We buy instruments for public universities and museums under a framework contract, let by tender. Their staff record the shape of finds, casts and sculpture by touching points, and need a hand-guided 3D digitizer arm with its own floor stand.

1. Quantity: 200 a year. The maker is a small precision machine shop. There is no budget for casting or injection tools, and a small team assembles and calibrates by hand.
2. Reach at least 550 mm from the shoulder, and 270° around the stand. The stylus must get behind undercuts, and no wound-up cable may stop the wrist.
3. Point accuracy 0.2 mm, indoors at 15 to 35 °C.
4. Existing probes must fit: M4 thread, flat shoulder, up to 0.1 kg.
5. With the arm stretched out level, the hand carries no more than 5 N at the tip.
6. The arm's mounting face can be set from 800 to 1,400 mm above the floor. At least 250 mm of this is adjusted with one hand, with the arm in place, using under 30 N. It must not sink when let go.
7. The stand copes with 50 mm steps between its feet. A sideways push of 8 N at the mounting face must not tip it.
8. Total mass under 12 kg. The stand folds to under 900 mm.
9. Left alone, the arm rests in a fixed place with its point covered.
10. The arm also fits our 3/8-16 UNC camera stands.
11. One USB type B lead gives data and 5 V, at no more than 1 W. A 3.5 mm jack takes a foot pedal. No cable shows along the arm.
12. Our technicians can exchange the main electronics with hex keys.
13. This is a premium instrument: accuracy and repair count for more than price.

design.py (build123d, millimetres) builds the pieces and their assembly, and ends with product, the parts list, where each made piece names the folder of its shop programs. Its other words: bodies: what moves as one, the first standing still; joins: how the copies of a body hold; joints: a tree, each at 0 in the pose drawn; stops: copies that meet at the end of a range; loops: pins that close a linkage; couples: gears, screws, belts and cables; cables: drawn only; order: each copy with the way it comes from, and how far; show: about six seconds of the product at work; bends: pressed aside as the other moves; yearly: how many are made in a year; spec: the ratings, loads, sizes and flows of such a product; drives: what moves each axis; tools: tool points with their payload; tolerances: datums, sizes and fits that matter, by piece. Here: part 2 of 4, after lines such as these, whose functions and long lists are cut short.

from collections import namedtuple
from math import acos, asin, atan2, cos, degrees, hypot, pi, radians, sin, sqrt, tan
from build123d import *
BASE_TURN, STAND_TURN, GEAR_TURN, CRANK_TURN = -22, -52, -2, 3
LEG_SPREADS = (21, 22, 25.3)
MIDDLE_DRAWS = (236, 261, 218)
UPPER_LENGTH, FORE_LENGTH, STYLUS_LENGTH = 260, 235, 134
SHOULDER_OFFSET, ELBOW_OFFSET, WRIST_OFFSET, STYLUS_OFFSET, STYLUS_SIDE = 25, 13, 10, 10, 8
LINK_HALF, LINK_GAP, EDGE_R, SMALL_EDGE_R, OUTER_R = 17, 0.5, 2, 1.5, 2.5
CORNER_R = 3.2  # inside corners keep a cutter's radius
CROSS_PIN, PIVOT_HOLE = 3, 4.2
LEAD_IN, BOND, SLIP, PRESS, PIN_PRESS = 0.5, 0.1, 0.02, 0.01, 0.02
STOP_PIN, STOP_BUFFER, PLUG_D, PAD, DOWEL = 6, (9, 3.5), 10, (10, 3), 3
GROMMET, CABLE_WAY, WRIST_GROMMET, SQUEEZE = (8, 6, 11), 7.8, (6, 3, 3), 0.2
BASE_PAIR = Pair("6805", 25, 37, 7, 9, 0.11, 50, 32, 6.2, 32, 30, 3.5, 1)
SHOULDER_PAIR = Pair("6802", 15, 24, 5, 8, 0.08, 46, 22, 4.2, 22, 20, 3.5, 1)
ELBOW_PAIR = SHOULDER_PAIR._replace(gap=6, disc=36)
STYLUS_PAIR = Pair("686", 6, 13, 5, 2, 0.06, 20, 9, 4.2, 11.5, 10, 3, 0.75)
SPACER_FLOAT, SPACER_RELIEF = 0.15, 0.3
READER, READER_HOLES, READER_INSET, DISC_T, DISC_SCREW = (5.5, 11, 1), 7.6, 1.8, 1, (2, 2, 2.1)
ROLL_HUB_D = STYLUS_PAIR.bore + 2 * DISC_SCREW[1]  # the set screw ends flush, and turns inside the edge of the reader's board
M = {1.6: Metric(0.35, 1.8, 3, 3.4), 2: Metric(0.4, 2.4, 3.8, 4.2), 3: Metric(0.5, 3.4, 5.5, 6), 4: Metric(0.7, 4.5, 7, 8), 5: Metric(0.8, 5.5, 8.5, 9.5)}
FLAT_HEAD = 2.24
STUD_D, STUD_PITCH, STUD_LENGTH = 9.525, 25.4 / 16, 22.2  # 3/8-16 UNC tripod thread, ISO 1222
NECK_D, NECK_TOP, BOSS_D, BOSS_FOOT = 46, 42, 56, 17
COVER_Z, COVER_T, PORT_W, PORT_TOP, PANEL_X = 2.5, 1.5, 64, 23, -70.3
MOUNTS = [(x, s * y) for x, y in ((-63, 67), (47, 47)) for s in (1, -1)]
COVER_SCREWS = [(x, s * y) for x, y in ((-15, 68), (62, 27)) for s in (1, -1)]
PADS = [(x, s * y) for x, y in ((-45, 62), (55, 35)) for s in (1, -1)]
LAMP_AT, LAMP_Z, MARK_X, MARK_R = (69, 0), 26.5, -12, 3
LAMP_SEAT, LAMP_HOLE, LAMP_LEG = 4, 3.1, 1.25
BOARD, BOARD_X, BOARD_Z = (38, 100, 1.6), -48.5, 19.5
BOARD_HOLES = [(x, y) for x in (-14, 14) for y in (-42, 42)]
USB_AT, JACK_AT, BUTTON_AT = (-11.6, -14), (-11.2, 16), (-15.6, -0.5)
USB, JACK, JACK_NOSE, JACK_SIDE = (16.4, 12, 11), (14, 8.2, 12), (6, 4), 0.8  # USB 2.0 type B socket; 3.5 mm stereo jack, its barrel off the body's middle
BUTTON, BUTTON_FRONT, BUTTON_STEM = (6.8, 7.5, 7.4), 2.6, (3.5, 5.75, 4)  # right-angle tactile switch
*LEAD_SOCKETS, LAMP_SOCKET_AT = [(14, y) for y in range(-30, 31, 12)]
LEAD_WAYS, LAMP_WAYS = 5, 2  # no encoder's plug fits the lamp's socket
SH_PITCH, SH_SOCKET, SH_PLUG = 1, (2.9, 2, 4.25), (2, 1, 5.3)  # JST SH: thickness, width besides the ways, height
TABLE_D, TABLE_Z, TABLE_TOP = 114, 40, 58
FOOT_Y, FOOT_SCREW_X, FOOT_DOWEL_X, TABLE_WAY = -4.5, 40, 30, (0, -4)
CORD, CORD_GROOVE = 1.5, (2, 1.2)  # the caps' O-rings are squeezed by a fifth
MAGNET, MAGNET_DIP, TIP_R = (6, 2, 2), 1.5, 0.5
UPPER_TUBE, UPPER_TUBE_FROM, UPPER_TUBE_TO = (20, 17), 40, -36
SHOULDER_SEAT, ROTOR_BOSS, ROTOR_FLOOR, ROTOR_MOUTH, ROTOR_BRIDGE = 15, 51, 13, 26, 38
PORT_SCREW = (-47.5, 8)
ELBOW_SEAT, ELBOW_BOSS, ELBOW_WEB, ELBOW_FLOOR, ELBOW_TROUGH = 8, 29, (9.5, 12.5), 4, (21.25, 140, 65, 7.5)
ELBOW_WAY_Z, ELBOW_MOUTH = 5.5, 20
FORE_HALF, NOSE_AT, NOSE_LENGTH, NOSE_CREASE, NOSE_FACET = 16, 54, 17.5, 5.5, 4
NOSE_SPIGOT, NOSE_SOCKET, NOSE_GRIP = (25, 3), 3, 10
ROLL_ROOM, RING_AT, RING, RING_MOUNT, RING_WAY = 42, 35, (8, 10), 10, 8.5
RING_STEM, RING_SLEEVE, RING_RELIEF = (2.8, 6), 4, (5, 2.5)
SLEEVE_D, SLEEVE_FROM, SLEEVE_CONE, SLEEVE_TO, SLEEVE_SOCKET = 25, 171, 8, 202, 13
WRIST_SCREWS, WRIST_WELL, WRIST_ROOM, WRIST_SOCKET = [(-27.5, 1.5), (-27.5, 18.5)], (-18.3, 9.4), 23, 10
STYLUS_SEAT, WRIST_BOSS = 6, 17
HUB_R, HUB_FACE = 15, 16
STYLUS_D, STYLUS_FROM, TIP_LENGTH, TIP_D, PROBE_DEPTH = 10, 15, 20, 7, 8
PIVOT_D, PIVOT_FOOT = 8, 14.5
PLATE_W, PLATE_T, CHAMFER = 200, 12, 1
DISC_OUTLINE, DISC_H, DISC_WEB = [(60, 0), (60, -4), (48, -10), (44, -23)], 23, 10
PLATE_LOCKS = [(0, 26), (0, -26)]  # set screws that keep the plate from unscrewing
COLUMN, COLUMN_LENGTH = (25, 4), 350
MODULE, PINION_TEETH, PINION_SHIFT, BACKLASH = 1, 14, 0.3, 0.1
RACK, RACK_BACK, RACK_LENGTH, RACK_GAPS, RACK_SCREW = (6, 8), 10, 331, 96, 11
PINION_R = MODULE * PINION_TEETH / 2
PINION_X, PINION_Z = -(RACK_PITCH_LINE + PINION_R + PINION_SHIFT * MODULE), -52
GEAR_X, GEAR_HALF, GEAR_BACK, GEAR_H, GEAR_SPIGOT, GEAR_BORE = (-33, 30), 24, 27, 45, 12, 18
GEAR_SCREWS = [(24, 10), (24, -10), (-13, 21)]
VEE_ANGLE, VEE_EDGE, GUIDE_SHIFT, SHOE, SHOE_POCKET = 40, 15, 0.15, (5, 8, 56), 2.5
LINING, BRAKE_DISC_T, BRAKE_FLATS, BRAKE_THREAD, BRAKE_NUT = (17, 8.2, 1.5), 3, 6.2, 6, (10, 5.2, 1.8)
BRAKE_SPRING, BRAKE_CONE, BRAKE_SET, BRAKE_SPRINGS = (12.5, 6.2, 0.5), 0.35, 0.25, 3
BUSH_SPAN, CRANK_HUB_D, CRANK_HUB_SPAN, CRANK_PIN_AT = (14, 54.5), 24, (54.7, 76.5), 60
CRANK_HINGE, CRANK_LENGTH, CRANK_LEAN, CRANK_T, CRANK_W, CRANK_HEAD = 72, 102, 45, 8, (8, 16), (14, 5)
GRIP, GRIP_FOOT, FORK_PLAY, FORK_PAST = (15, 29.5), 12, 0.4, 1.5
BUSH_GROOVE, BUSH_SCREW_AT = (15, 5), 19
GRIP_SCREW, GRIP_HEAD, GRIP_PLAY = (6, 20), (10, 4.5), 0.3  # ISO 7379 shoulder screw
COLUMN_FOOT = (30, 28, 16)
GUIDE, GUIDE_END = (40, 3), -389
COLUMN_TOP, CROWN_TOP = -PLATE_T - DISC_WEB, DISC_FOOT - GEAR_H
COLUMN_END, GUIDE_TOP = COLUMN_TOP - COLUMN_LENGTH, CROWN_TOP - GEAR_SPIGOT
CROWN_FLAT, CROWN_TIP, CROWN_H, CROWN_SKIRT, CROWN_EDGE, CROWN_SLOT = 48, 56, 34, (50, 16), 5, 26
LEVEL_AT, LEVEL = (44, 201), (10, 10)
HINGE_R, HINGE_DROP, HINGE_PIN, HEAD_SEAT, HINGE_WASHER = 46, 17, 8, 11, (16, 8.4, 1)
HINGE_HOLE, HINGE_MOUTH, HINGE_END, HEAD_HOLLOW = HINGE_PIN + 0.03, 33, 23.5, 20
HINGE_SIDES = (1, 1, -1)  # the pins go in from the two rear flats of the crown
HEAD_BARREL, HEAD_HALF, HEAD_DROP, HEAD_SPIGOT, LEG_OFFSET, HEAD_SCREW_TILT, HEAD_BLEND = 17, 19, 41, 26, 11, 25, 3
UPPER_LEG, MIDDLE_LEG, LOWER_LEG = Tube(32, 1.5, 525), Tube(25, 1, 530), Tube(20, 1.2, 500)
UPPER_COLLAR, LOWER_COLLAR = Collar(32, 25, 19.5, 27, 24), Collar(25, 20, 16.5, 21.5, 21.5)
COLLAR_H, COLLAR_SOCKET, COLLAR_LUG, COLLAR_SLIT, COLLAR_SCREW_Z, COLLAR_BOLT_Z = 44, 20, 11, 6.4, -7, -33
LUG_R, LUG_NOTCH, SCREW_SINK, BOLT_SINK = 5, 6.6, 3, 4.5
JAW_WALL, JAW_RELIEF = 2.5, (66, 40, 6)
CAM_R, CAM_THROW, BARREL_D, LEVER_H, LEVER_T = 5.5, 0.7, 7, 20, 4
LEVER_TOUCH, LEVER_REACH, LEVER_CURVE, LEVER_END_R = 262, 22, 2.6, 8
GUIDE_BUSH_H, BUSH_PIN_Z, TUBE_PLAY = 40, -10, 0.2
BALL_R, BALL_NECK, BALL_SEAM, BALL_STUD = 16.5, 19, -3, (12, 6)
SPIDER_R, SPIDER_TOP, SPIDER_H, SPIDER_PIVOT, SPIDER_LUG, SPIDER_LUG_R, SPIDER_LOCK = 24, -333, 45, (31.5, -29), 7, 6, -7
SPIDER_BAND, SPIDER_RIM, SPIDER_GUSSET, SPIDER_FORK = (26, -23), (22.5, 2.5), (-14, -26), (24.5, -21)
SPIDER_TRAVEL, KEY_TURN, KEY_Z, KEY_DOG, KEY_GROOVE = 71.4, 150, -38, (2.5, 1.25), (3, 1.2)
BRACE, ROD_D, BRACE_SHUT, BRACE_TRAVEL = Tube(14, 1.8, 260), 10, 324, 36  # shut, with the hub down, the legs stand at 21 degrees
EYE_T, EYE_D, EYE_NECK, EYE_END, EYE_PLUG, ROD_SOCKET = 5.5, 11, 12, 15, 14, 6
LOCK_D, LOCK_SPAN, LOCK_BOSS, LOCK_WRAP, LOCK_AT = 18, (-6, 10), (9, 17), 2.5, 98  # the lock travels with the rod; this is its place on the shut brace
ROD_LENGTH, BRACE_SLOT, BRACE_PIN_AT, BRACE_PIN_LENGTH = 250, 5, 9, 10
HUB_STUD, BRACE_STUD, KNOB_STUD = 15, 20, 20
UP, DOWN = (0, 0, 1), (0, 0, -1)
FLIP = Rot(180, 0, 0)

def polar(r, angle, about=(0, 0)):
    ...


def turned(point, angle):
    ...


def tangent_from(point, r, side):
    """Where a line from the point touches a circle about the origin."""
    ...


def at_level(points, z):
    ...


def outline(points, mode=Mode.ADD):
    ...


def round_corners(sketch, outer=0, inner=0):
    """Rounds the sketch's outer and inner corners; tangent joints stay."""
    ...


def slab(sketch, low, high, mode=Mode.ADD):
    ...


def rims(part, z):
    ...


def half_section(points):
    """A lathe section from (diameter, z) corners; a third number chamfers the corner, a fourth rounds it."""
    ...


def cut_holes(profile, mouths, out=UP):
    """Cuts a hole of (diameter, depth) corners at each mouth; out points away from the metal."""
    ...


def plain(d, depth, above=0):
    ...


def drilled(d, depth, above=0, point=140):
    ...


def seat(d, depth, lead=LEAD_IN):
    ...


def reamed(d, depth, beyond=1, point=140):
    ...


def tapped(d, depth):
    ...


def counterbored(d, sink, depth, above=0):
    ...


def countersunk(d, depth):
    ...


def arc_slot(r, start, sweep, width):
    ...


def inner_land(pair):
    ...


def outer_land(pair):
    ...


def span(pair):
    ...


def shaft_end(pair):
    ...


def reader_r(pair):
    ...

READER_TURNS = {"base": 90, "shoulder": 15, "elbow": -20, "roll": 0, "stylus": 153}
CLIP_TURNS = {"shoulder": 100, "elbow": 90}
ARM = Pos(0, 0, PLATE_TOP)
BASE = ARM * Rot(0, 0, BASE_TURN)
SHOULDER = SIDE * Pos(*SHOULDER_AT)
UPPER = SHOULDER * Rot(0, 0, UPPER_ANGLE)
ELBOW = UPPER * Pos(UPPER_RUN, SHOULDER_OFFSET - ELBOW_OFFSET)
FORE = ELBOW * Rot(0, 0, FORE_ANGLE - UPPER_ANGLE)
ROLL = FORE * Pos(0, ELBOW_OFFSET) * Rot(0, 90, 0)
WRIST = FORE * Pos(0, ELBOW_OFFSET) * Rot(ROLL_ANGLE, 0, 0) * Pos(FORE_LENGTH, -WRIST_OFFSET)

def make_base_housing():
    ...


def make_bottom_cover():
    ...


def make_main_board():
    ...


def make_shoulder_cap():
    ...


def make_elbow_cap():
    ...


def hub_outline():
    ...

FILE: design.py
def make_stylus_hub():
    with BuildPart() as hub:
        slab(hub_outline(), LINK_GAP, HUB_FACE)
        fillet(rims(hub, HUB_FACE), EDGE_R)
        cut_holes(plain(WRIST_BOSS + 0.6, STYLUS_SEAT + 1.5 - LINK_GAP), [(0, 0, LINK_GAP)], DOWN)
        cut_holes(seat(PIVOT_D, PIVOT_FOOT - STYLUS_SEAT - 1.5, 0.3), [(0, 0, STYLUS_SEAT + 1.5)], DOWN)
        cut_holes(plain(STYLUS_D + BOND, 0, above=30), [(STYLUS_OFFSET, -STYLUS_FROM, STYLUS_SIDE)], (0, -1, 0))
    return hub.part


def make_stylus_pivot():
    pair, back = STYLUS_PAIR, STYLUS_SEAT - PIVOT_FOOT
    with BuildPart() as pivot:
        revolve(half_section([(0, back), (PIVOT_D + PIN_PRESS, back, LEAD_IN), (PIVOT_D + PIN_PRESS, 0), (pair.bore, 0), (pair.bore, shaft_end(pair), LEAD_IN), (0, shaft_end(pair))]), Axis.Z)
    return pivot.part


def make_stylus():
    length = STYLUS_LENGTH - TIP_LENGTH - STYLUS_FROM
    with BuildPart() as stylus:
        revolve(half_section([(0, 0), (STYLUS_D, 0, LEAD_IN), (STYLUS_D, length, (STYLUS_D - TIP_D) / 2), (0, length)]), Axis.Z)
        cut_holes(tapped(4, PROBE_DEPTH), [(0, 0, length)])  # M4 probe thread with a flat shoulder
    return stylus.part


def spacer(outside, inside, length, *edge):
    """A plain ring or tube; a fourth number chamfers its outer edges."""
    with BuildPart() as ring:
        revolve(half_section([(inside, 0), (outside, 0, *edge), (outside, length, *edge), (inside, length)]), Axis.Z)
    return ring.part


def make_outer_spacer(pair):
    return spacer(pair.outside - BOND, outer_land(pair), pair.gap)


def make_inner_spacer(pair, stock=0):
    """Its collar centres it in the outer spacer until the shaft comes; stock is what the grinder takes off each face."""
    bore, land, collar, length = pair.bore + BOND, inner_land(pair), outer_land(pair) - 2 * SPACER_FLOAT, pair.gap - pair.step
    with BuildPart() as ring:
        revolve(half_section([(bore, -stock, SPACER_RELIEF + stock), (land, -stock), (land, SPACER_RELIEF), (collar, SPACER_RELIEF), (collar, length - SPACER_RELIEF), (land, length - SPACER_RELIEF),
                              (land, length + stock), (bore, length + stock, SPACER_RELIEF + stock)]), Axis.Z)
    return ring.part


def make_preload_nut(pair):
    with BuildPart() as nut:
        revolve(half_section([(pair.bore, 0), (pair.nut, 0), (pair.nut, pair.nut_h, 0.3), (pair.bore, pair.nut_h)]), Axis.Z)
        with BuildSketch():
            RegularPolygon(pair.flats / 2, 6, major_radius=False)
        extrude(amount=pair.nut_h, mode=Mode.INTERSECT)
    return nut.part


# ---- Plate and column
def make_mounting_plate():
    with BuildPart() as plate:
        with BuildSketch():
            RectangleRounded(PLATE_W, PLATE_W, 2)
        extrude(amount=-PLATE_T)
        chamfer(rims(plate, 0) + rims(plate, -PLATE_T), CHAMFER)
        cut_holes(plain(STUD_D, PLATE_T), [(0, 0, 0)])
        cut_holes(counterbored(5, 5.5, PLATE_T), at_level(MOUNTS, -PLATE_T), DOWN)
    return plate.part


def make_top_disc():
    with BuildPart() as disc:
        revolve(half_section([(STUD_D, 0), (*DISC_OUTLINE[0], LEAD_IN), *DISC_OUTLINE[1:], (COLUMN[0] + BOND, -DISC_H, LEAD_IN), (COLUMN[0] + BOND, -DISC_WEB), (STUD_D, -DISC_WEB)]), Axis.Z)
        cut_holes(plain(5, 15), [(DISC_OUTLINE[2][0] / 2 + 2, 0, -(DISC_H + DISC_WEB) / 2)], (1, 0, 0))
        cut_holes(plain(4, DISC_WEB + 1), [(*turned(p, GEAR_TURN - STAND_TURN), 0) for p in PLATE_LOCKS])
    return disc.part


def tube(d, wall, length):
    """A length of tube that hangs from z = 0."""
    with BuildPart() as piece:
        with BuildSketch():
            Circle(d / 2)
            Circle(d / 2 - wall, mode=Mode.SUBTRACT)
        extrude(amount=-length)
    return piece.part


RACK_SLOT = RACK[1] + BOND


def make_column():
    with BuildPart() as column:
        add(tube(*COLUMN, COLUMN_LENGTH))
        with BuildSketch(Plane.YZ.offset(-RACK_BACK)):
            SlotCenterPoint((0, -COLUMN_LENGTH), (0, RACK_LENGTH - COLUMN_LENGTH), RACK_SLOT)
        extrude(amount=-RACK[0], mode=Mode.SUBTRACT)
        cut_holes(plain(M[3].clear, RACK_BACK), [(-RACK_BACK, 0, RACK_SCREW - COLUMN_LENGTH)], (-1, 0, 0))
    return column.part


PRESSURE_ANGLE, TOOTH_PITCH = 20, pi * MODULE
FIRST_GAP = PINION_Z + PINION_R * radians(CRANK_TURN) - COLUMN_END + 2 * TOOTH_PITCH


def make_rack():
    flank, half = tan(radians(PRESSURE_ANGLE)), TOOTH_PITCH / 4 + BACKLASH / 2
    line = RACK[0] - MODULE
    with BuildPart() as rack:
        with BuildSketch(Plane.XZ):
            Rectangle(RACK[0], RACK_LENGTH, align=(Align.MAX, Align.MIN))
            with Locations(*[(-line, FIRST_GAP - k * TOOTH_PITCH) for k in range(RACK_GAPS)]):
                outline([(x, side * (half - x * flank)) for x, side in ((1.25 * MODULE, 1), (-MODULE, 1), (-MODULE, -1), (1.25 * MODULE, -1))], Mode.SUBTRACT)
        extrude(amount=RACK[1] / 2, both=True)
        cut_holes(countersunk(3, RACK[0]), [(-RACK[0], 0, RACK_SCREW)], (-1, 0, 0))
    return rack.part


def make_column_foot():
    plug, piston = COLUMN[0] - 2 * COLUMN[1] - BOND, GUIDE[0] - 2 * GUIDE[1] - 0.3
    d, height, notch = COLUMN_FOOT
    shoulder = GUIDE_END - COLUMN_END + 1
    with BuildPart() as foot:
        revolve(half_section([(0, 20), (plug, 20, 1), (plug, 0), (piston, 0, LEAD_IN), (piston, shoulder, LEAD_IN), (d, shoulder), (d, shoulder - height, 1), (0, shoulder - height)]), Axis.Z)
        with Locations((0, 0, shoulder - height)):
            Box(14, 2 * d, 2 * notch, mode=Mode.SUBTRACT)
        cut_holes(plain(3, 2 * plug), [(-plug, 0, RACK_SCREW)], (-1, 0, 0))
    return foot.part


PINION_HALF, PINION_BOSS, SHAFT_D, SHAFT_END = 5, (12, 7), 8, 64.5
BRAKE_FLOOR, BRAKE_DISC_AT = PINION_BOSS[1] + LINING[2], GEAR_BACK + LINING[2]
SPRINGS_AT, SPRING_H = BRAKE_DISC_AT + BRAKE_DISC_T, BRAKE_SPRING[2] + BRAKE_CONE - BRAKE_SET
BRAKE_NUT_AT = SPRINGS_AT + BRAKE_SPRINGS * SPRING_H
FLATS_SPAN, BRAKE_END = (BRAKE_DISC_AT - 1, SPRINGS_AT - 0.5), 42
KEYWAY = (RACK[1] + 0.3, RACK_BACK + RACK[0] + 0.5)


def guide_broach():
    """The rack's keyway, a vee flat on each side of it, and opposite them the slot of the lock's shoe."""
    r, half, touch = COLUMN[0] / 2, KEYWAY[0] / 2, 180 - VEE_ANGLE
    corner = (half * sin(radians(VEE_ANGLE)) - r) / cos(radians(VEE_ANGLE))
    side = [(r + SHOE[0] + TUBE_PLAY, half), (0, half), polar(r / cos(radians(VEE_EDGE)), touch - VEE_EDGE), (corner, half), (-KEYWAY[1], half)]
    return side + [(x, -y) for x, y in side[::-1]]


def make_gear_housing():
    """The knob presses the column into the vee over the whole height; the bore stands clear of it."""
    axis_z = PINION_Z - CROWN_TOP
    with BuildPart() as housing:
        with BuildSketch() as plan:
            outline([(GEAR_X[0], -GEAR_HALF), (GEAR_X[1], -GEAR_HALF), (GEAR_X[1], GEAR_BACK), (GEAR_X[0], GEAR_BACK)])
            fillet(plan.vertices().group_by(Axis.X)[-1], 6)
        extrude(amount=GEAR_H)
        fillet(rims(housing, GEAR_H), EDGE_R)
        revolve(half_section([(0, 0), (GUIDE[0], 0), (GUIDE[0], -GEAR_SPIGOT), (0, -GEAR_SPIGOT)]), Axis.Z)
        cut_holes(seat(COLUMN[0] + TUBE_PLAY, GEAR_H + GEAR_SPIGOT), [(GUIDE_SHIFT, 0, GEAR_H)])
        with BuildSketch(Plane.XY.offset(-GEAR_SPIGOT)):
            outline(guide_broach())
        extrude(amount=GEAR_H + GEAR_SPIGOT, mode=Mode.SUBTRACT)
        cut_holes(counterbored(4, GEAR_H - 22, GEAR_H), at_level(GEAR_SCREWS, GEAR_H))
        cut_holes(seat(GEAR_BORE, GEAR_HALF + BRAKE_FLOOR), [(PINION_X, -GEAR_HALF, axis_z)], (0, -1, 0))
        cut_holes(seat(SHAFT_D, GEAR_BACK, 0.3), [(PINION_X, BRAKE_FLOOR, axis_z)], (0, -1, 0))
        cut_holes(plain(5, GEAR_X[1]), [(GEAR_X[1], 0, axis_z)], (1, 0, 0))
        cut_holes(plain(4, GEAR_H - axis_z), [(PINION_X, -BUSH_SCREW_AT, GEAR_H)])
    return housing.part


SHOE_HOLE = (SHOE[0], 0, PINION_Z - GUIDE_TOP)


def make_lock_shoe():
    """It stands on the guide tube's end, and the knob's tip lies in its pocket."""
    with BuildPart() as shoe:
        Box(*SHOE, align=(Align.MIN, Align.CENTER, Align.MIN))
        cut_holes(plain(M[5].clear, SHOE_POCKET), [SHOE_HOLE], (1, 0, 0))
    return shoe.part


def pinion_teeth():
    base, tip, root = PINION_R * cos(radians(PRESSURE_ANGLE)), PINION_R + MODULE * (1 + PINION_SHIFT), PINION_R - MODULE * (1.25 - PINION_SHIFT)
    involute = lambda r: degrees(tan(acos(min(base / r, 1))) - acos(min(base / r, 1)))
    half = degrees((TOOTH_PITCH / 4 + PINION_SHIFT * MODULE * tan(radians(PRESSURE_ANGLE))) / PINION_R) + involute(PINION_R)
    radii = [base + (tip - base) * k / 4 for k in range(5)]
    with BuildSketch() as teeth:
        with BuildLine():
            for k in range(PINION_TEETH):
                middle, step = 360 * k / PINION_TEETH, 360 / PINION_TEETH
                for side in (1, -1):
                    Line(polar(root, middle + side * half), polar(base, middle + side * half))
                    Spline([polar(r, middle + side * (half - involute(r))) for r in radii])
                ThreePointArc(*[polar(tip, middle + side * (half - involute(tip))) for side in (-1, 0, 1)])
                ThreePointArc(*[polar(root, middle + turn) for turn in (half, step / 2, step - half)])
        make_face()
    return teeth.sketch


def pinion_blank(d):
    collar, shaft, (boss, thrust) = BUSH_SPAN[0] - 0.2, SHAFT_D - 0.05, PINION_BOSS
    return half_section([(0, -BRAKE_END), (BRAKE_THREAD, -BRAKE_END, LEAD_IN), (BRAKE_THREAD, -FLATS_SPAN[1]), (shaft, -FLATS_SPAN[1], 0.3), (shaft, -thrust), (boss, -thrust), (boss, -PINION_HALF),
                         (d, -PINION_HALF), (d, PINION_HALF), (11, PINION_HALF), (11, collar), (shaft, collar), (shaft, SHAFT_END, LEAD_IN), (0, SHAFT_END)])


def make_pinion_shaft():
    """The brake's springs pull its boss against the inner lining; two flats drive the brake disc."""
    with BuildPart() as pinion:
        revolve(pinion_blank(10), Axis.Z)
        slab(pinion_teeth(), -PINION_HALF, PINION_HALF)
        with Locations(*[(0, side * BRAKE_FLATS, -FLATS_SPAN[0]) for side in (1, -1)]):
            Box(SHAFT_D, BRAKE_FLATS, BRAKE_END, align=(Align.CENTER, Align.CENTER, Align.MAX), mode=Mode.SUBTRACT)
        cut_holes(plain(CROSS_PIN, 2 * SHAFT_D), [(SHAFT_D, 0, CRANK_PIN_AT)], (1, 0, 0))
    return pinion.part


BRAKE_HOLE = (SHAFT_D + BOND, BRAKE_FLATS + BOND)


def make_brake_disc():
    with BuildPart() as disc:
        with BuildSketch():
            Circle(LINING[0] / 2)
            Rectangle(*BRAKE_HOLE, mode=Mode.SUBTRACT)
        extrude(amount=BRAKE_DISC_T)
    return disc.part


def make_pinion_bush():
    """A set screw in its groove keeps it in the housing."""
    d, root, (first, last) = GEAR_BORE - 0.05, BUSH_GROOVE[0], [BUSH_SCREW_AT + side * BUSH_GROOVE[1] / 2 for side in (-1, 1)]
    with BuildPart() as bush:
        revolve(half_section([(SHAFT_D, BUSH_SPAN[0]), (d, BUSH_SPAN[0], LEAD_IN), (d, first), (root, first), (root, last), (d, last), (d, GEAR_HALF), (21, GEAR_HALF), (21, BUSH_SPAN[1], 1),
                              (SHAFT_D, BUSH_SPAN[1], 0.3)]), Axis.Z)
    return bush.part


FORK_W, CRANK_FOLD = CRANK_W[0] + FORK_PLAY, 180 - CRANK_LEAN
FORK_FLOORS = [Pos(0, 0, CRANK_HINGE) * Rot(lean, 0, turn) * Pos(0, 0, -CRANK_T / 2) for lean, turn in ((-CRANK_LEAN, 0), (0, 180))]


def make_crank_hub():
    """The fork has two floors: at work the arm lies on the slanted one, and flipped over to stow on the square one."""
    back, front = CRANK_HUB_SPAN
    with BuildPart() as hub:
        revolve(half_section([(0, back), (CRANK_HUB_D, back, LEAD_IN), (CRANK_HUB_D, front, 0, 3), (0, front)]), Axis.Z)
        cut_holes(plain(SHAFT_D, SHAFT_END - back + 0.5), [(0, 0, back)], DOWN)
        for floor in FORK_FLOORS:
            with BuildSketch(Plane(floor)):
                SlotCenterPoint((0, -CRANK_HUB_D), (0, FORK_PAST), FORK_W)
            extrude(amount=CRANK_HUB_D, mode=Mode.SUBTRACT)
        cut_holes(plain(CROSS_PIN - PIN_PRESS, 2 * CRANK_HUB_D), [(CRANK_HUB_D, 0, z) for z in (CRANK_PIN_AT, CRANK_HINGE)], (1, 0, 0))
    return hub.part


GRIP_SEAT = Pos(0, -CRANK_LENGTH, CRANK_T / 2) * Rot(CRANK_LEAN, 0, 0)
GRIP_OUT = (0, -sin(radians(CRANK_LEAN)), cos(radians(CRANK_LEAN)))


def make_crank_arm():
    """It leans outward, past crown, leg and plate; its head is bevelled so that the grip lies parallel to the shaft."""
    root, wide, end = CRANK_W[0] / 2, CRANK_W[1] / 2, 2 - CRANK_LENGTH
    with BuildPart() as arm:
        with BuildSketch(mode=Mode.PRIVATE) as plan:
            half = [(root, 0), (root, -15), (wide - 2, -20), (wide, end)]
            outline(half + [(-x, y) for x, y in half[::-1]])
            with Locations((0, end)):
                Circle(wide)
            round_corners(plan, inner=2 * CORNER_R)
        slab(plan.sketch, -CRANK_T / 2, CRANK_T / 2 + CRANK_HEAD[1])
        with Locations((0, CRANK_HEAD[0] - CRANK_LENGTH, CRANK_T / 2)):
            Box(2 * CRANK_W[1], CRANK_LENGTH, CRANK_T, align=(Align.CENTER, Align.MIN, Align.MIN), mode=Mode.SUBTRACT)
        split(bisect_by=Plane(GRIP_SEAT), keep=Keep.BOTTOM)
        Cylinder(CRANK_T / 2, CRANK_W[0], rotation=(0, 90, 0))
        cut_holes(plain(CROSS_PIN + 0.1, 2 * root), [(root, 0, 0)], (1, 0, 0))
        cut_holes(plain(5, 2 * CRANK_T), [GRIP_SEAT.position], GRIP_OUT)
    return arm.part


def make_crank_grip():
    (d, length), bore, sink, floor = GRIP, GRIP_SCREW[0] + 0.1, GRIP_HEAD[0] + 0.5, GRIP_SCREW[1] - GRIP_PLAY
    with BuildPart() as grip:
        revolve(half_section([(bore, 0), (GRIP_FOOT, 0), (d, length, 0, SMALL_EDGE_R), (sink, length), (sink, floor), (bore, floor)]), Axis.Z)
    return grip.part


# ---- Crown, legs and braces
def crown_outline():
    half = (CROWN_FLAT - CROWN_TIP / 2) / sin(radians(60))
    return [turned((CROWN_TIP, side * half), 120 * k) for k in range(3) for side in (-1, 1)]


def hinge_mouths():
    return [((*turned((HINGE_R, side * HINGE_MOUTH), 120 * k), -HINGE_DROP), (*turned((0, side), 120 * k), 0)) for k, side in enumerate(HINGE_SIDES)]


def make_crown():
    with BuildPart() as crown:
        with BuildSketch():
            outline(crown_outline())
        extrude(amount=-CROWN_H)
        fillet(rims(crown, 0), CROWN_EDGE)
        revolve(half_section([(0, -CROWN_H), (CROWN_SKIRT[0], -CROWN_H), (CROWN_SKIRT[0], -CROWN_H - CROWN_SKIRT[1]), (0, -CROWN_H - CROWN_SKIRT[1])]), Axis.Z)
        with BuildSketch():
            with PolarLocations(CROWN_SLOT + 25, 3):
                RectangleRounded(50, 2 * (HEAD_HALF + HINGE_WASHER[2]) + 0.2, CORNER_R)
        extrude(amount=-CROWN_H, mode=Mode.SUBTRACT)
        cut_holes(seat(GUIDE[0] + BOND, CROWN_H + CROWN_SKIRT[1]), [(0, 0, 0)])
        cut_holes(tapped(4, 9.5), [(*turned(p, GEAR_TURN - STAND_TURN), 0) for p in GEAR_SCREWS])
        cut_holes(plain(LEVEL[0] + BOND, 3), [(*polar(*LEVEL_AT), 0)])
        for mouth, out in hinge_mouths():
            cut_holes(reamed(HINGE_HOLE, HINGE_MOUTH + HINGE_END, beyond=0.5, point=118), [mouth], out)
    return crown.part


KEY_ENDS = [SPIDER_TOP + KEY_Z - GUIDE_TOP + rise + way * (KEY_GROOVE[0] - KEY_DOG[0]) / 2 for rise, way in ((0, 1), (SPIDER_TRAVEL, -1))]


def make_guide_tube():
    """The brace hub's key screw runs in the groove, from spread legs to folded ones. The ends' chamfers lead it into crown and hub, and the column's foot into it."""
    with BuildPart() as guide:
        add(tube(*GUIDE, GUIDE_TOP - GUIDE_END))
        chamfer(rims(guide, GUIDE_END - GUIDE_TOP) + [guide.faces().sort_by(Axis.Z)[-1].outer_wire().edge()], LEAD_IN)
        with BuildSketch(Plane.YZ.offset(GUIDE[0] / 2)):
            SlotCenterPoint((0, sum(KEY_ENDS) / 2), (0, KEY_ENDS[1]), KEY_GROOVE[0])
        extrude(amount=-KEY_GROOVE[1], mode=Mode.SUBTRACT)
    return guide.part


HEAD_SCREW_OUT = (cos(radians(HEAD_SCREW_TILT)), 0, -sin(radians(HEAD_SCREW_TILT)))


def make_leg_head():
    toe, plug = (LEG_OFFSET + HEAD_HALF, 2 - HEAD_DROP), UPPER_LEG.d - 2 * UPPER_LEG.wall - BOND
    with BuildPart() as head:
        with BuildSketch(Plane.XZ):
            Circle(HEAD_BARREL)
            outline([(-HEAD_BARREL, 0), (-HEAD_BARREL, -HEAD_DROP), (toe[0] + 1, -HEAD_DROP), (toe[0] + 1, toe[1] - 1), tangent_from((toe[0] + 1, toe[1] - 1), HEAD_BARREL, 1)])
        extrude(amount=HEAD_HALF + 1, both=True)
        with BuildSketch(Plane.XY.offset(-HEAD_DROP)):
            SlotCenterPoint((-LEG_OFFSET, 0), (LEG_OFFSET, 0), 2 * HEAD_HALF)
        extrude(amount=2 * HEAD_DROP, mode=Mode.INTERSECT)
        slope = head.faces().filter_by(GeomType.PLANE).sort_by_distance((toe[0], 0, 0))[0]
        fillet([edge for edge in slope.edges() if edge.geom_type == GeomType.ELLIPSE], HEAD_BLEND)
        with Locations((LEG_OFFSET, 0, -HEAD_DROP)):
            Cylinder(plug / 2, HEAD_SPIGOT, align=(Align.CENTER, Align.CENTER, Align.MAX))
        cut_holes(drilled(HEAD_HOLLOW, HEAD_SPIGOT + 12), [(LEG_OFFSET, 0, -HEAD_DROP - HEAD_SPIGOT)], DOWN)
        cut_holes(plain(HINGE_HOLE, 2 * HEAD_HALF), [(0, HEAD_HALF, 0)], (0, 1, 0))
        cut_holes(plain(HEAD_SEAT, 0, above=20) + [(5, 0), (5, 15.5)], [Vector(HEAD_SCREW_OUT) * 15.5], HEAD_SCREW_OUT)
    return head.part


def make_leg_tube(size, pinned=True):
    with BuildPart() as leg:
        add(tube(*size))
        if pinned:
            cut_holes(plain(CROSS_PIN - PIN_PRESS, 2 * size.d), [(size.d, 0, BUSH_PIN_Z)], (1, 0, 0))
    return leg.part


def make_guide_bush(inner, outer):
    d = outer.d - 2 * outer.wall - 0.3
    with BuildPart() as bush:
        revolve(half_section([(inner.d + BOND, 0), (d, 0, LEAD_IN), (d, -GUIDE_BUSH_H), (inner.d + BOND, -GUIDE_BUSH_H)]), Axis.Z)
        cut_holes(plain(CROSS_PIN, 2 * d), [(d, 0, BUSH_PIN_Z)], (1, 0, 0))
    return bush.part


CROSS_SLIT = (2, 9)  # cut past the middle, so that the lever closes two long jaws


def jaw_reliefs(size):
    """Arc slots in the bore that thin each jaw's root to a hinge, and leave three pads on the tube."""
    start, sweep, width = JAW_RELIEF
    return [(size.r - JAW_WALL - width / 2, first, sweep, width) for first in (start, -start - sweep)]


def make_leg_collar(size):
    upper, lower, slit = -size.screw - 6, -size.bolt - 7, -COLLAR_SOCKET - CROSS_SLIT[0]
    with BuildPart() as collar:
        for reach, low, high in ((upper, -COLLAR_SOCKET, 0), (lower, -COLLAR_H, -COLLAR_SOCKET)):
            with BuildSketch(mode=Mode.PRIVATE) as plan:
                Circle(size.r)
                outline([(0, COLLAR_LUG), (reach, COLLAR_LUG), (reach, -COLLAR_LUG), (0, -COLLAR_LUG)])
                round_corners(plan, outer=OUTER_R, inner=CORNER_R)
            slab(plan.sketch, low, high)
        fillet(rims(collar, 0) + rims(collar, -COLLAR_H), SMALL_EDGE_R)
        with BuildSketch(Plane.XZ) as side:
            notch = [(upper, slit + LUG_NOTCH), (-size.r - 1, slit + LUG_NOTCH), (-size.r - 1, slit), (lower, slit)]
            outline([(2 * size.r, 0), (upper, 0), *notch, (lower, -COLLAR_H), (2 * size.r, -COLLAR_H)])
            round_corners(side, outer=LUG_R, inner=CORNER_R)
        extrude(amount=2 * size.r, both=True, mode=Mode.INTERSECT)
        cut_holes(seat(size.holds, COLLAR_SOCKET) + [(size.guides + BOND, COLLAR_SOCKET), (size.guides + BOND, COLLAR_H)], [(0, 0, 0)])
        Box(50, COLLAR_SLIT, 4 * COLLAR_H, align=(Align.MAX, Align.CENTER, Align.CENTER), mode=Mode.SUBTRACT)
        with Locations((CROSS_SLIT[1], 0, -COLLAR_SOCKET)):
            Box(50, 50, CROSS_SLIT[0], align=(Align.MAX, Align.CENTER, Align.MAX), mode=Mode.SUBTRACT)
        for relief in jaw_reliefs(size):
            slab(arc_slot(*relief), -COLLAR_H, slit, Mode.SUBTRACT)
        for x, z, sink in ((size.screw, COLLAR_SCREW_Z, SCREW_SINK), (size.bolt, COLLAR_BOLT_Z, BOLT_SINK)):
            cut_holes(plain(M[4].sink, sink) + [(PIVOT_HOLE, sink), (PIVOT_HOLE, 2 * COLLAR_LUG)], [(-x, COLLAR_LUG, z)], (0, 1, 0))
    return collar.part


CAM_Y = -(COLLAR_LUG + CAM_R + CAM_THROW)

def make_clamp_lever(size):
    """A cam on a barrel nut, shut just past its centre. The blade rests on the collar and flares off it, to take a fingertip."""
    inside = LEVER_CURVE * size.r
    middle, centre = inside + LEVER_T / 2, polar(size.r - inside, LEVER_TOUCH, (size.bolt, -CAM_Y))
    sweep = degrees(LEVER_REACH / middle)
    with BuildPart() as lever:
        with BuildSketch():
            with Locations((-0.1, CAM_THROW)):
                Circle(CAM_R)
            add(arc_slot(middle, LEVER_TOUCH - 6, sweep + 6, LEVER_T).moved(Location(centre)))
            outline([(2, 4), (0, CAM_THROW - CAM_R + 0.1), polar(inside + LEVER_T - 0.1, LEVER_TOUCH + 2, centre), polar(inside + 0.1, LEVER_TOUCH - 6, centre)])
            Circle(BARREL_D / 2 + 0.1, mode=Mode.SUBTRACT)
        extrude(amount=LEVER_H / 2, both=True)
        with BuildSketch(Plane.XZ):
            with Locations((polar(middle, LEVER_TOUCH + sweep, centre)[0] + LEVER_T / 2 - 0.2, 0)):
                RectangleRounded(4 * size.bolt, LEVER_H, LEVER_END_R, align=(Align.MAX, Align.CENTER))
        extrude(amount=size.bolt, both=True, mode=Mode.INTERSECT)
        with BuildSketch():
            outline([(-9, -9), (9, 9), (-9, 9)])
        extrude(amount=2.3, both=True, mode=Mode.SUBTRACT)
    return lever.part


def make_lever_barrel():
    with BuildPart() as barrel:
        revolve(half_section([(0, -LEVER_H / 2), (BARREL_D, -LEVER_H / 2, LEAD_IN), (BARREL_D, LEVER_H / 2, LEAD_IN), (0, LEVER_H / 2)]), Axis.Z)
        cut_holes(plain(4, 2 * BARREL_D), [(0, BARREL_D, 0)], (0, 1, 0))
    return barrel.part


def make_ball_foot():
    plug, neck = LOWER_LEG.d - 2 * LOWER_LEG.wall - BOND, LOWER_LEG.d + 2
    with BuildPart() as foot:
        Sphere(BALL_R)
        split(bisect_by=Plane.XY.offset(BALL_SEAM))
        revolve(half_section([(0, BALL_NECK + 18), (plug, BALL_NECK + 18, LEAD_IN), (plug, BALL_NECK), (neck, BALL_NECK), (neck, 0), (BALL_STUD[0], 0),
                              (BALL_STUD[0], BALL_SEAM - BALL_STUD[1], LEAD_IN), (0, BALL_SEAM - BALL_STUD[1])]), Axis.Z)
    return foot.part


def make_foot_pad():
    with BuildPart() as pad:
        Sphere(BALL_R)
        split(bisect_by=Plane.XY.offset(BALL_SEAM), keep=Keep.BOTTOM)
        cut_holes(plain(BALL_STUD[0] + BOND, BALL_STUD[1]), [(0, 0, BALL_SEAM)])
    return pad.part


def make_brace_hub():
    (r, z), (band, band_foot), (rim, rim_h), fork = SPIDER_PIVOT, SPIDER_BAND, SPIDER_RIM, EYE_T + 0.4
    tip = r + SPIDER_LUG_R
    with BuildPart() as hub:
        for body, low, high in ((SPIDER_R, -SPIDER_H, band_foot), (band, band_foot, 0)):
            with BuildSketch(mode=Mode.PRIVATE) as lugs:
                Circle(body)
                with PolarLocations(r, 3):
                    Rectangle(r, 2 * SPIDER_LUG)
                round_corners(lugs, inner=CORNER_R)
            slab(lugs.sketch, low, high)
        revolve(half_section([(0, SPIDER_GUSSET[0]), (2 * band, SPIDER_GUSSET[0]), (2 * tip, SPIDER_GUSSET[1]), (2 * tip, z - SPIDER_LUG_R, 0, SPIDER_LUG_R), (0, z - SPIDER_LUG_R)]), Axis.Z, mode=Mode.INTERSECT)
        revolve(half_section([(0, 0), (2 * rim, 0), (2 * rim, -rim_h), (2 * band, -rim_h, CHAMFER), (2 * band, band_foot), (2 * SPIDER_R, band_foot), (2 * SPIDER_R, rim_h - SPIDER_H, CHAMFER),
                              (2 * rim, rim_h - SPIDER_H), (2 * rim, -SPIDER_H), (0, -SPIDER_H)]), Axis.Z)
        with BuildSketch(Plane.XY.offset(-SPIDER_H)):
            with PolarLocations(SPIDER_FORK[0] + r / 2, 3):
                SlotOverall(r, fork)
        extrude(amount=SPIDER_H + SPIDER_FORK[1], mode=Mode.SUBTRACT)
        cut_holes(seat(GUIDE[0] + TUBE_PLAY, SPIDER_H), [(0, 0, 0)])
        for k in range(3):
            cut_holes(plain(PIVOT_HOLE, 2 * SPIDER_LUG), [(*turned((r, SPIDER_LUG), 120 * k), z)], (*turned((0, 1), 120 * k), 0))
        cut_holes(plain(4, 10), [(-band, 0, SPIDER_LOCK)], (-1, 0, 0))
        cut_holes(plain(4, 10), [(*polar(SPIDER_R, KEY_TURN), KEY_Z)], (*polar(1, KEY_TURN), 0))
    return hub.part


def brace_eye(collar, plug):
    end = -EYE_END - EYE_PLUG
    with BuildPart() as eye:
        revolve(half_section([(0, 5), (EYE_D, 5, 2.5), (EYE_D, -EYE_NECK), (collar, -EYE_NECK), (collar, -EYE_END), (plug - BOND, -EYE_END), (plug - BOND, end, LEAD_IN), (0, end)]), Axis.Z)
        with Locations(*[(0, side * (EYE_T / 2 + 5), -EYE_NECK) for side in (1, -1)]):
            Box(20, 10, 20, align=(Align.CENTER, Align.CENTER, Align.MIN), mode=Mode.SUBTRACT)
        cut_holes(plain(PIVOT_HOLE, EYE_T), [(0, EYE_T / 2, 0)], (0, 1, 0))
    return eye.part


def make_upper_brace_eye():
    return brace_eye(BRACE.d, BRACE.d - 2 * BRACE.wall)


def make_lower_brace_eye():
    return brace_eye(EYE_D, ROD_SOCKET)


SLOT_ENDS = (EYE_END - LOCK_AT - (BRACE_SLOT - 4) / 2, EYE_END - LOCK_AT - BRACE_TRAVEL - BRACE_PIN_AT + (BRACE_SLOT - CROSS_PIN) / 2)


def make_brace_tube():
    """The wing knob's stud and the rod's stop pin run in the slot."""
    with BuildPart() as brace:
        add(tube(*BRACE))
        with BuildSketch(Plane.XZ):
            SlotCenterPoint((0, sum(SLOT_ENDS) / 2), (0, SLOT_ENDS[0]), BRACE_SLOT)
        extrude(amount=-BRACE.d, mode=Mode.SUBTRACT)
    return brace.part


ROD_KNOB_Z = BRACE_SHUT - EYE_END - LOCK_AT
ROD_PIN_Z = ROD_KNOB_Z - BRACE_PIN_AT


def make_brace_rod():
    """The wing knob screws into the rod and pinches the tube's wall between rod and lock. A pressed pin ends the leg's spread, even with the knob taken out."""
    with BuildPart() as rod:
        Cylinder(ROD_D / 2, ROD_LENGTH, align=(Align.CENTER, Align.CENTER, Align.MIN))
        cut_holes(plain(4, ROD_D), [(0, ROD_D / 2, ROD_KNOB_Z)], (0, 1, 0))
        cut_holes(plain(CROSS_PIN - PIN_PRESS, ROD_D), [(0, ROD_D / 2, ROD_PIN_Z)], (0, 1, 0))
        cut_holes(drilled(ROD_SOCKET, EYE_PLUG + 1, point=118), [(0, 0, 0)], DOWN)
    return rod.part


def make_brace_lock():
    """A saddle under the wing knob's shoulder. It slides on the tube, and reaches past its middle so that it can't drop off."""
    with BuildPart() as lock:
        with BuildSketch(mode=Mode.PRIVATE) as plan:
            Circle(LOCK_D / 2)
            Rectangle(*LOCK_BOSS, align=(Align.CENTER, Align.MIN))
            round_corners(plan, outer=1, inner=CORNER_R)
            Circle((BRACE.d + TUBE_PLAY) / 2, mode=Mode.SUBTRACT)
            with Locations((0, -LOCK_WRAP)):
                Rectangle(LOCK_D, LOCK_D, align=(Align.CENTER, Align.MAX), mode=Mode.SUBTRACT)
        slab(plan.sketch, *LOCK_SPAN)
        cut_holes(plain(M[4].clear, LOCK_BOSS[1]), [(0, LOCK_BOSS[1], 0)], (0, 1, 0))
    return lock.part


# ---- Bought parts
def screw(head, d, length, key, top):
    with BuildPart() as piece:
        revolve(half_section([*head, (d, -length, 0.12 * d), (0, -length)]), Axis.Z)
        with BuildSketch(Plane.XY.offset(top)):
            RegularPolygon(key / 2, 6, major_radius=False)
        extrude(amount=-0.45 * d, mode=Mode.SUBTRACT)
    return piece.part


def make_cap_screw(d, length):
    return screw([(0, d), (M[d].head, d, d / 10), (M[d].head, 0), (d, 0)], d, length, max(round(1.6 * d) / 2, 1.5), d)


def make_button_screw(d, length):
    return screw([(0, 0.55 * d), (d, 0.55 * d), (1.9 * d, 0.1 * d), (1.9 * d, 0), (d, 0)], d, length, round(1.3 * d) / 2, 0.55 * d)


def make_flat_screw(d, length):
    return screw([(0, 0), (FLAT_HEAD * d, 0), (d, -(FLAT_HEAD - 1) * d / 2)], d, length, round(1.3 * d) / 2, 0)


def make_set_screw(d, length):
    return screw([(0, 0), (d, 0)], d, length, d / 2, 0)


def make_dog_screw(d, length, tip, tip_length):
    with BuildPart() as piece:
        add(make_set_screw(d, length - tip_length))
        revolve(half_section([(0, tip_length - length), (tip, tip_length - length), (tip, -length), (0, -length)]), Axis.Z)
    return piece.part


SET_SCREW_NYLON_D = 4  # thread, major diameter
SET_SCREW_NYLON_L = 6  # length with the tip
SET_SCREW_NYLON_PITCH = 0.7  # thread pitch, coarse
SET_SCREW_NYLON_KEY = 2  # hexagon socket, across flats
SET_SCREW_NYLON_SOCKET = 2.5  # socket depth
SET_SCREW_NYLON_TIP = 2  # tip diameter
SET_SCREW_NYLON_OUT = 1  # how far the tip stands out
SET_SCREW_NYLON_IN = 0.9  # how deep the tip sits in the screw


def make_set_screw_nylon_screw():
    up = (Align.CENTER, Align.CENTER, Align.MIN)
    with BuildPart() as screw:
        with Locations((0, 0, SET_SCREW_NYLON_OUT)):
            Cylinder(SET_SCREW_NYLON_D / 2, SET_SCREW_NYLON_L - SET_SCREW_NYLON_OUT, align=up)
        chamfer(screw.edges().filter_by(GeomType.CIRCLE), 0.6 * SET_SCREW_NYLON_PITCH)
        with Locations((0, 0, SET_SCREW_NYLON_OUT)):
            Cylinder(SET_SCREW_NYLON_TIP / 2, SET_SCREW_NYLON_IN, align=up, mode=Mode.SUBTRACT)
        with BuildSketch(Plane.XY.offset(SET_SCREW_NYLON_L)):
            RegularPolygon(SET_SCREW_NYLON_KEY / 2, 6, major_radius=False)
        extrude(amount=-SET_SCREW_NYLON_SOCKET, mode=Mode.SUBTRACT)
    return screw.part


def make_set_screw_nylon_tip():
    with BuildPart() as tip:
        Cylinder(SET_SCREW_NYLON_TIP / 2, SET_SCREW_NYLON_OUT + SET_SCREW_NYLON_IN, align=(Align.CENTER, Align.CENTER, Align.MIN))
        chamfer(tip.edges().sort_by(Axis.Z)[0], 0.08 * SET_SCREW_NYLON_TIP)
    return tip.part


def make_shoulder_screw():
    (d, length), (head, height) = GRIP_SCREW, GRIP_HEAD
    return screw([(0, length + height), (head, length + height, 0.4), (head, length), (d, length), (d, 0), (3.9, 0), (3.9, -2.4), (5, -2.4)], 5, 9.5, 3, length + height)


def make_o_ring(room):
    with BuildPart() as ring:
        Torus((room - CORD) / 2, CORD / 2)
    return ring.part


def make_rubber_pad():
    d, height = PAD
    with BuildPart() as pad:
        revolve(half_section([(0, 0), (d, 0), (d - 1.6, -height), (0, -height)]), Axis.Z)
    return pad.part


def make_hex_nut(d, flats, height, nylon=0):
    with BuildPart() as nut:
        with BuildSketch():
            RegularPolygon(flats / 2, 6, major_radius=False)
        extrude(amount=height)
        if nylon:
            Cylinder(flats / 2 - 0.2, height + nylon, align=(Align.CENTER, Align.CENTER, Align.MIN))
        Hole(d / 2)
    return nut.part


def make_pin(d, length):
    with BuildPart() as pin:
        revolve(half_section([(0, 0), (d, 0, d / 10), (d, length, d / 10), (0, length)]), Axis.Z)
    return pin.part


def make_inner_ring(pair):
    with BuildPart() as ring:
        revolve(half_section([(pair.bore, 0, 0.2), (inner_land(pair), 0), (inner_land(pair), pair.width), (pair.bore, pair.width, 0.2)]), Axis.Z)
    return ring.part


def make_outer_ring(pair):
    land, shield = outer_land(pair), inner_land(pair) + 0.1
    with BuildPart() as ring:
        revolve(half_section([(land, 0), (pair.outside, 0, 0.2), (pair.outside, pair.width, 0.2), (land, pair.width), (land, pair.width - 0.3), (shield, pair.width - 0.3), (shield, 0.3), (land, 0.3)]), Axis.Z)
    return ring.part


def make_code_disc(pair, set_screw=False):
    bore, hub_d = (pair.bore, ROLL_HUB_D) if set_screw else (pair.bore + SLIP, pair.hub_d)
    with BuildPart() as disc:
        revolve(half_section([(bore, 0), (inner_land(pair), 0), (inner_land(pair), 0.4), (hub_d, 1.3), (hub_d, pair.hub - DISC_T),
                              (pair.disc, pair.hub - DISC_T), (pair.disc, pair.hub), (bore, pair.hub)]), Axis.Z)
        if set_screw:
            cut_holes(plain(DISC_SCREW[0], hub_d), [(-hub_d, 0, DISC_SCREW[2])], (-1, 0, 0))
    return disc.part


def make_disc_spring():
    """As fitted: its cone is BRAKE_SET flatter than when it is free."""
    outside, inside, thick = BRAKE_SPRING
    with BuildPart() as spring:
        revolve(half_section([(outside, 0), (outside, thick), (inside, SPRING_H), (inside, SPRING_H - thick)]), Axis.Z)
    return spring.part


def make_read_head():
    with BuildPart() as head:
        with BuildSketch():
            RectangleRounded(*READER[:2], 1)
            with Locations((0, READER_HOLES / 2), (0, -READER_HOLES / 2)):
                Circle(M[1.6].clear / 2, mode=Mode.SUBTRACT)
        extrude(amount=READER[2])
        Box(3.4, 4, READER[2] + 1.2, align=(Align.CENTER, Align.CENTER, Align.MIN))
    return head.part


def make_rod(d, length):
    with BuildPart() as rod:
        Cylinder(d / 2, length, align=(Align.CENTER, Align.CENTER, Align.MIN))
    return rod.part


def make_slip_ring(rotor):
    (d, length), (stem, reach) = RING, RING_STEM
    with BuildPart() as part:
        if rotor:
            revolve(half_section([(0, 1), (stem, 1), (stem, length + reach, 0.3), (0, length + reach)]), Axis.Z)
        else:
            revolve(half_section([(0, 0), (d, 0), (d, length), (stem + BOND / 2, length), (stem + BOND / 2, 0.95), (0, 0.95)]), Axis.Z)
    return part.part


def make_probe_tip():
    with BuildPart() as tip:
        slope = atan2(TIP_D / 2 - TIP_R, TIP_LENGTH - 6 - TIP_R)
        revolve(half_section([(0, -6), (4, -6, 0.4), (4, 0), (TIP_D, 0), (TIP_D, 6), (2 * TIP_R * cos(slope), TIP_LENGTH - TIP_R + TIP_R * sin(slope)), (0, TIP_LENGTH - TIP_R)]), Axis.Z)
        with Locations((0, 0, TIP_LENGTH - TIP_R)):
            Sphere(TIP_R)
    return tip.part


def make_lamp():
    with BuildPart() as lamp:
        revolve(half_section([(0, 0), (3.8, 0), (3.8, 1), (3, 1), (3, 5.2, 0, 1.4), (0, 5.2)]), Axis.Z)
        with Locations((LAMP_LEG, 0, 0), (-LAMP_LEG, 0, 0)):
            Box(0.5, 0.5, 4, align=(Align.CENTER, Align.CENTER, Align.MAX))
    return lamp.part


def make_usb_socket():
    with BuildPart() as socket:
        Box(*USB, align=(Align.CENTER, Align.CENTER, Align.MIN))
        with Locations((-USB[0] / 2, 0, USB[2] / 2)):
            Box(9, 8.5, 7.8, align=(Align.MIN, Align.CENTER, Align.CENTER), mode=Mode.SUBTRACT)
    return socket.part


def make_pedal_jack():
    with BuildPart() as jack:
        with Locations((0, -JACK_SIDE, 0)):
            Box(*JACK, align=(Align.CENTER, Align.CENTER, Align.MIN))
        with BuildSketch(Plane.YZ.offset(-JACK[0] / 2)):
            with Locations((0, JACK[2] / 2)):
                Circle(JACK_NOSE[0] / 2)
        extrude(amount=-JACK_NOSE[1])
        cut_holes(plain(3.6, 15), [(-JACK[0] / 2 - JACK_NOSE[1], 0, JACK[2] / 2)], (-1, 0, 0))
    return jack.part


def make_home_button():
    d, length, height = BUTTON_STEM
    with BuildPart() as button:
        with Locations((-BUTTON_FRONT, 0, 0)):
            Box(*BUTTON, align=(Align.MIN, Align.CENTER, Align.MIN))
        with BuildSketch(Plane.YZ.offset(-BUTTON_FRONT)):
            with Locations((0, height)):
                Circle(d / 2)
        extrude(amount=-length)
    return button.part


def make_lead_socket(ways):
    plug_width = ways * SH_PITCH + SH_PLUG[1]
    with BuildPart() as socket:
        Box(SH_SOCKET[0], ways * SH_PITCH + SH_SOCKET[1], SH_SOCKET[2], align=(Align.CENTER, Align.CENTER, Align.MIN))
        with Locations((0, 0, 1)):
            Box(SH_PLUG[0], plug_width - 2 * PRESS, SH_PLUG[2], align=(Align.CENTER, Align.CENTER, Align.MIN), mode=Mode.SUBTRACT)
            Box(SH_SOCKET[0], plug_width / 2, SH_PLUG[2], align=(Align.MIN, Align.CENTER, Align.MIN), mode=Mode.SUBTRACT)
    return socket.part


def make_lead_plug(ways):
    width = ways * SH_PITCH + SH_PLUG[1]
    with BuildPart() as plug:
        Box(SH_PLUG[0], width, SH_PLUG[2], align=(Align.CENTER, Align.CENTER, Align.MIN))
        Box(SH_SOCKET[0] / 2, width / 2 - 0.2, SH_PLUG[2], align=(Align.MIN, Align.CENTER, Align.MIN))
    return plug.part


def make_wing_knob(stud):
    with BuildPart() as knob:
        revolve(half_section([(0, -stud), (4, -stud), (4, 0), (9, 0), (9, 8), (0, 8)]), Axis.Z)
        with BuildSketch(Plane.XY.offset(4)):
            Ellipse(15, 5)
        extrude(amount=9)
        chamfer(rims(knob, 13), 1)
    return knob.part


def make_lobed_knob():
    with BuildPart() as knob:
        revolve(half_section([(0, -KNOB_STUD), (5, -KNOB_STUD, 0.5), (5, 0), (12, 0), (15, 7), (0, 7)]), Axis.Z)
        with BuildSketch(Plane.XY.offset(7)) as lobes:
            Circle(11.1)
            with PolarLocations(13, 6):
                Circle(3.6, mode=Mode.SUBTRACT)
        extrude(amount=15)
        revolve(half_section([(0, -KNOB_STUD), (15, -KNOB_STUD), (15, 4), (22, 9, 0, 3), (22, 22, 0, 7), (0, 22)]), Axis.Z, mode=Mode.INTERSECT)
    return knob.part


# ---- Where the bearing pairs and the stand's groups lie
BASE_STACK = ARM * Pos(0, 0, NECK_TOP) * FLIP
SHOULDER_STACK = SHOULDER * Pos(0, 0, SHOULDER_SEAT) * FLIP
ELBOW_STACK = ELBOW * Pos(0, 0, ELBOW_SEAT) * FLIP
ROLL_STACK = ROLL * Pos(0, 0, SLEEVE_TO) * FLIP
STYLUS_STACK = WRIST * Pos(0, 0, STYLUS_SEAT) * FLIP
NOSE = ROLL * Pos(0, 0, NOSE_AT)
NOSE_STACK = NOSE * Pos(0, 0, STYLUS_PAIR.width - NOSE_SPIGOT[1]) * FLIP
READER_FLOORS = {"base": (BASE, BASE_PAIR, BOSS_FOOT), "shoulder": (UPPER, SHOULDER_PAIR, SHOULDER_SEAT - span(SHOULDER_PAIR)), "elbow": (FORE, ELBOW_PAIR, ELBOW_SEAT - span(ELBOW_PAIR)),
                 "roll": (NOSE, STYLUS_PAIR, -NOSE_SPIGOT[1]), "stylus": (WRIST, STYLUS_PAIR, STYLUS_SEAT - span(STYLUS_PAIR))}
READERS, CLIPS = ([link * Rot(0, 0, turns[joint]) * Pos(reader_r(pair), 0, floor) * FLIP for joint, (link, pair, floor) in READER_FLOORS.items() if joint in turns] for turns in (READER_TURNS, CLIP_TURNS))
ROLL_DISC = NOSE_STACK * Pos(0, 0, STYLUS_PAIR.width)
PCB = BASE * Pos(BOARD_X, 0, BOARD_Z) * FLIP
PCB_TOP = PCB * Pos(0, 0, BOARD[2])
SEALED_CAPS = [SHOULDER * Pos(0, 0, -LINK_HALF) * FLIP, ELBOW * Pos(0, 0, LINK_HALF), ELBOW * Pos(0, 0, -LINK_HALF) * FLIP]
UPPER_AXIS = UPPER * Pos(0, SHOULDER_OFFSET) * Rot(0, 90, 0)
TUBE_SCREW = ELBOW * Pos(*PORT_SCREW, sqrt((UPPER_TUBE[0] / 2) ** 2 - (ELBOW_OFFSET - PORT_SCREW[1] - 0.85) ** 2))
GEAR = ARM * Rot(0, 0, GEAR_TURN)
CRANK = GEAR * Pos(PINION_X, 0, PINION_Z) * Rot(90, 0, 0) * Rot(0, 0, CRANK_TURN)
CRANK_ARM = CRANK * Pos(0, 0, CRANK_HINGE) * Rot(-CRANK_LEAN, 0, 0)
CRANK_END = CRANK_ARM * GRIP_SEAT
DISC_SPRINGS = [CRANK * Pos(0, 0, -SPRINGS_AT - (k + k % 2) * SPRING_H) * Rot(180 * (1 - k % 2), 0, 0) for k in range(BRAKE_SPRINGS)]
DISC = ARM * Rot(0, 0, STAND_TURN) * Pos(0, 0, -PLATE_T)
STAND = ARM * Rot(0, 0, STAND_TURN)
SPIDER = STAND * Pos(0, 0, SPIDER_TOP)
ALONG_X, ALONG_Y = Rot(0, 90, 0), Rot(-90, 0, 0)
KEY = SPIDER * Rot(0, 0, KEY_TURN) * Pos(SPIDER_R, 0, KEY_Z) * ALONG_X
GROMMETS = [ARM * Pos(*TABLE_WAY, TABLE_TOP - GROMMET[2]), UPPER_AXIS * Pos(0, 0, ROTOR_MOUTH),
            ELBOW * Pos(-ELBOW_MOUTH - GROMMET[2], ELBOW_OFFSET, ELBOW_WAY_Z) * ALONG_X, ROLL * Pos(RING_WAY, 0, ELBOW_MOUTH)]
WELL = WRIST * Pos(*WRIST_WELL, STYLUS_SEAT - span(STYLUS_PAIR) - 0.5)

Leg = namedtuple("Leg", "hinge upper collar middle lower_collar lower ball draw brace lock eye opened")


def leg_places(k):
    spread, hinge_z = LEG_SPREADS[k], CROWN_TOP - HINGE_DROP
    plane = STAND * Rot(0, 0, 120 * k)
    hinge = plane * Pos(HINGE_R, 0, hinge_z) * Rot(0, -spread, 0)
    upper = hinge * Pos(LEG_OFFSET, 0, -HEAD_DROP)
    collar = upper * Pos(0, 0, COLLAR_SOCKET - UPPER_LEG.length)
    lower_collar = collar * Pos(0, 0, -COLLAR_H - MIDDLE_DRAWS[k])
    draw = (lower_collar.position.Z - BALL_R) / cos(radians(spread)) - COLLAR_H - BALL_NECK
    ball = lower_collar * Pos(0, 0, -COLLAR_H - draw - BALL_NECK)
    root = plane * Pos(SPIDER_PIVOT[0], 0, SPIDER_TOP + SPIDER_PIVOT[1])
    end = (root.inverse() * collar * Pos(-UPPER_COLLAR.screw, 0, COLLAR_SCREW_Z)).position
    brace = root * Rot(0, -degrees(atan2(end.X, -end.Z)), 0)
    opened = end.length - BRACE_SHUT
    return Leg(hinge, upper, collar, lower_collar * Pos(0, 0, MIDDLE_LEG.length - COLLAR_SOCKET), lower_collar, ball * Pos(0, 0, BALL_NECK + LOWER_LEG.length), ball, draw,
               brace, brace * Pos(0, -TUBE_PLAY / 2, -LOCK_AT - opened), brace * Pos(0, 0, -end.length), opened)


LEGS = [leg_places(k) for k in range(3)]
COLLARS = [(leg.collar, UPPER_COLLAR) for leg in LEGS] + [(leg.lower_collar, LOWER_COLLAR) for leg in LEGS]
CAMS = [place * Pos(-size.bolt, CAM_Y, COLLAR_BOLT_Z) for place, size in COLLARS]
SPIDER_PIVOTS = [SPIDER * Rot(0, 0, 120 * k) * Pos(SPIDER_PIVOT[0], 0, SPIDER_PIVOT[1]) for k in range(3)]


def rings(stack, pair, closer=0):
    return [stack, stack * Pos(0, 0, pair.width + pair.gap - closer)]


def spread_out(place, points, z, turn=Location()):
    return [place * Pos(x, y, z) * turn for x, y in points]


def across(place, length):
    """A pin that lies along x, centred on the place."""
    return place * ALONG_X * Pos(0, 0, -length / 2)


if __name__ == "__main__":
    pairs = (BASE_PAIR, SHOULDER_PAIR, ELBOW_PAIR, STYLUS_PAIR)
    inner, outer, code_disc = ({pair: make(pair) for pair in pairs} for make in (make_inner_ring, make_outer_ring, make_code_disc))
    shoulder_cap, elbow_cap, lock_nut, large_nut = make_shoulder_cap(), make_elbow_cap(), make_hex_nut(4, 7, 3.2, 1.8), make_preload_nut(SHOULDER_PAIR)
    small_screw, clamp_screw = make_cap_screw(1.6, 4), make_cap_screw(4, 25)

    def copies(piece, places):
        return [place * piece for place in places]

    assembly = Compound(children=[
        BASE * make_base_housing(),  # Base housing-1
        BASE * Pos(0, 0, COVER_Z) * make_bottom_cover(),  # Bottom cover-1
        *copies(make_button_screw(3, 6), spread_out(BASE, COVER_SCREWS, COVER_Z, FLIP)),  # Bottom cover screw
        *copies(make_rubber_pad(), spread_out(BASE, PADS, COVER_Z)),  # Rubber pad
        PCB * make_main_board(),  # Main board-1
        *copies(make_button_screw(3, 6), spread_out(PCB_TOP, BOARD_HOLES, 0)),  # Board screw
        PCB_TOP * Pos(*USB_AT) * make_usb_socket(),  # USB socket-1
        PCB_TOP * Pos(*JACK_AT) * make_pedal_jack(),  # Pedal jack-1
        PCB_TOP * Pos(*BUTTON_AT) * make_home_button(),  # Home button-1
        *copies(make_lead_socket(LEAD_WAYS), spread_out(PCB_TOP, LEAD_SOCKETS, 0)),  # Lead socket
        *copies(make_lead_plug(LEAD_WAYS), spread_out(PCB_TOP, LEAD_SOCKETS, 1)),  # Lead plug
        PCB_TOP * Pos(*LAMP_SOCKET_AT) * make_lead_socket(LAMP_WAYS),  # Lamp socket-1
        PCB_TOP * Pos(*LAMP_SOCKET_AT, 1) * make_lead_plug(LAMP_WAYS),  # Lamp plug-1
        BASE * Pos(*LAMP_AT, LAMP_Z) * make_lamp(),  # Status lamp-1
        *copies(inner[BASE_PAIR], rings(BASE_STACK, BASE_PAIR, BASE_PAIR.step)),  # Base bearing inner
        *copies(outer[BASE_PAIR], rings(BASE_STACK, BASE_PAIR)),  # Base bearing outer
        BASE_STACK * Pos(0, 0, BASE_PAIR.width) * make_inner_spacer(BASE_PAIR),  # Base inner spacer-1
        BASE_STACK * Pos(0, 0, BASE_PAIR.width) * make_outer_spacer(BASE_PAIR),  # Base outer spacer-1
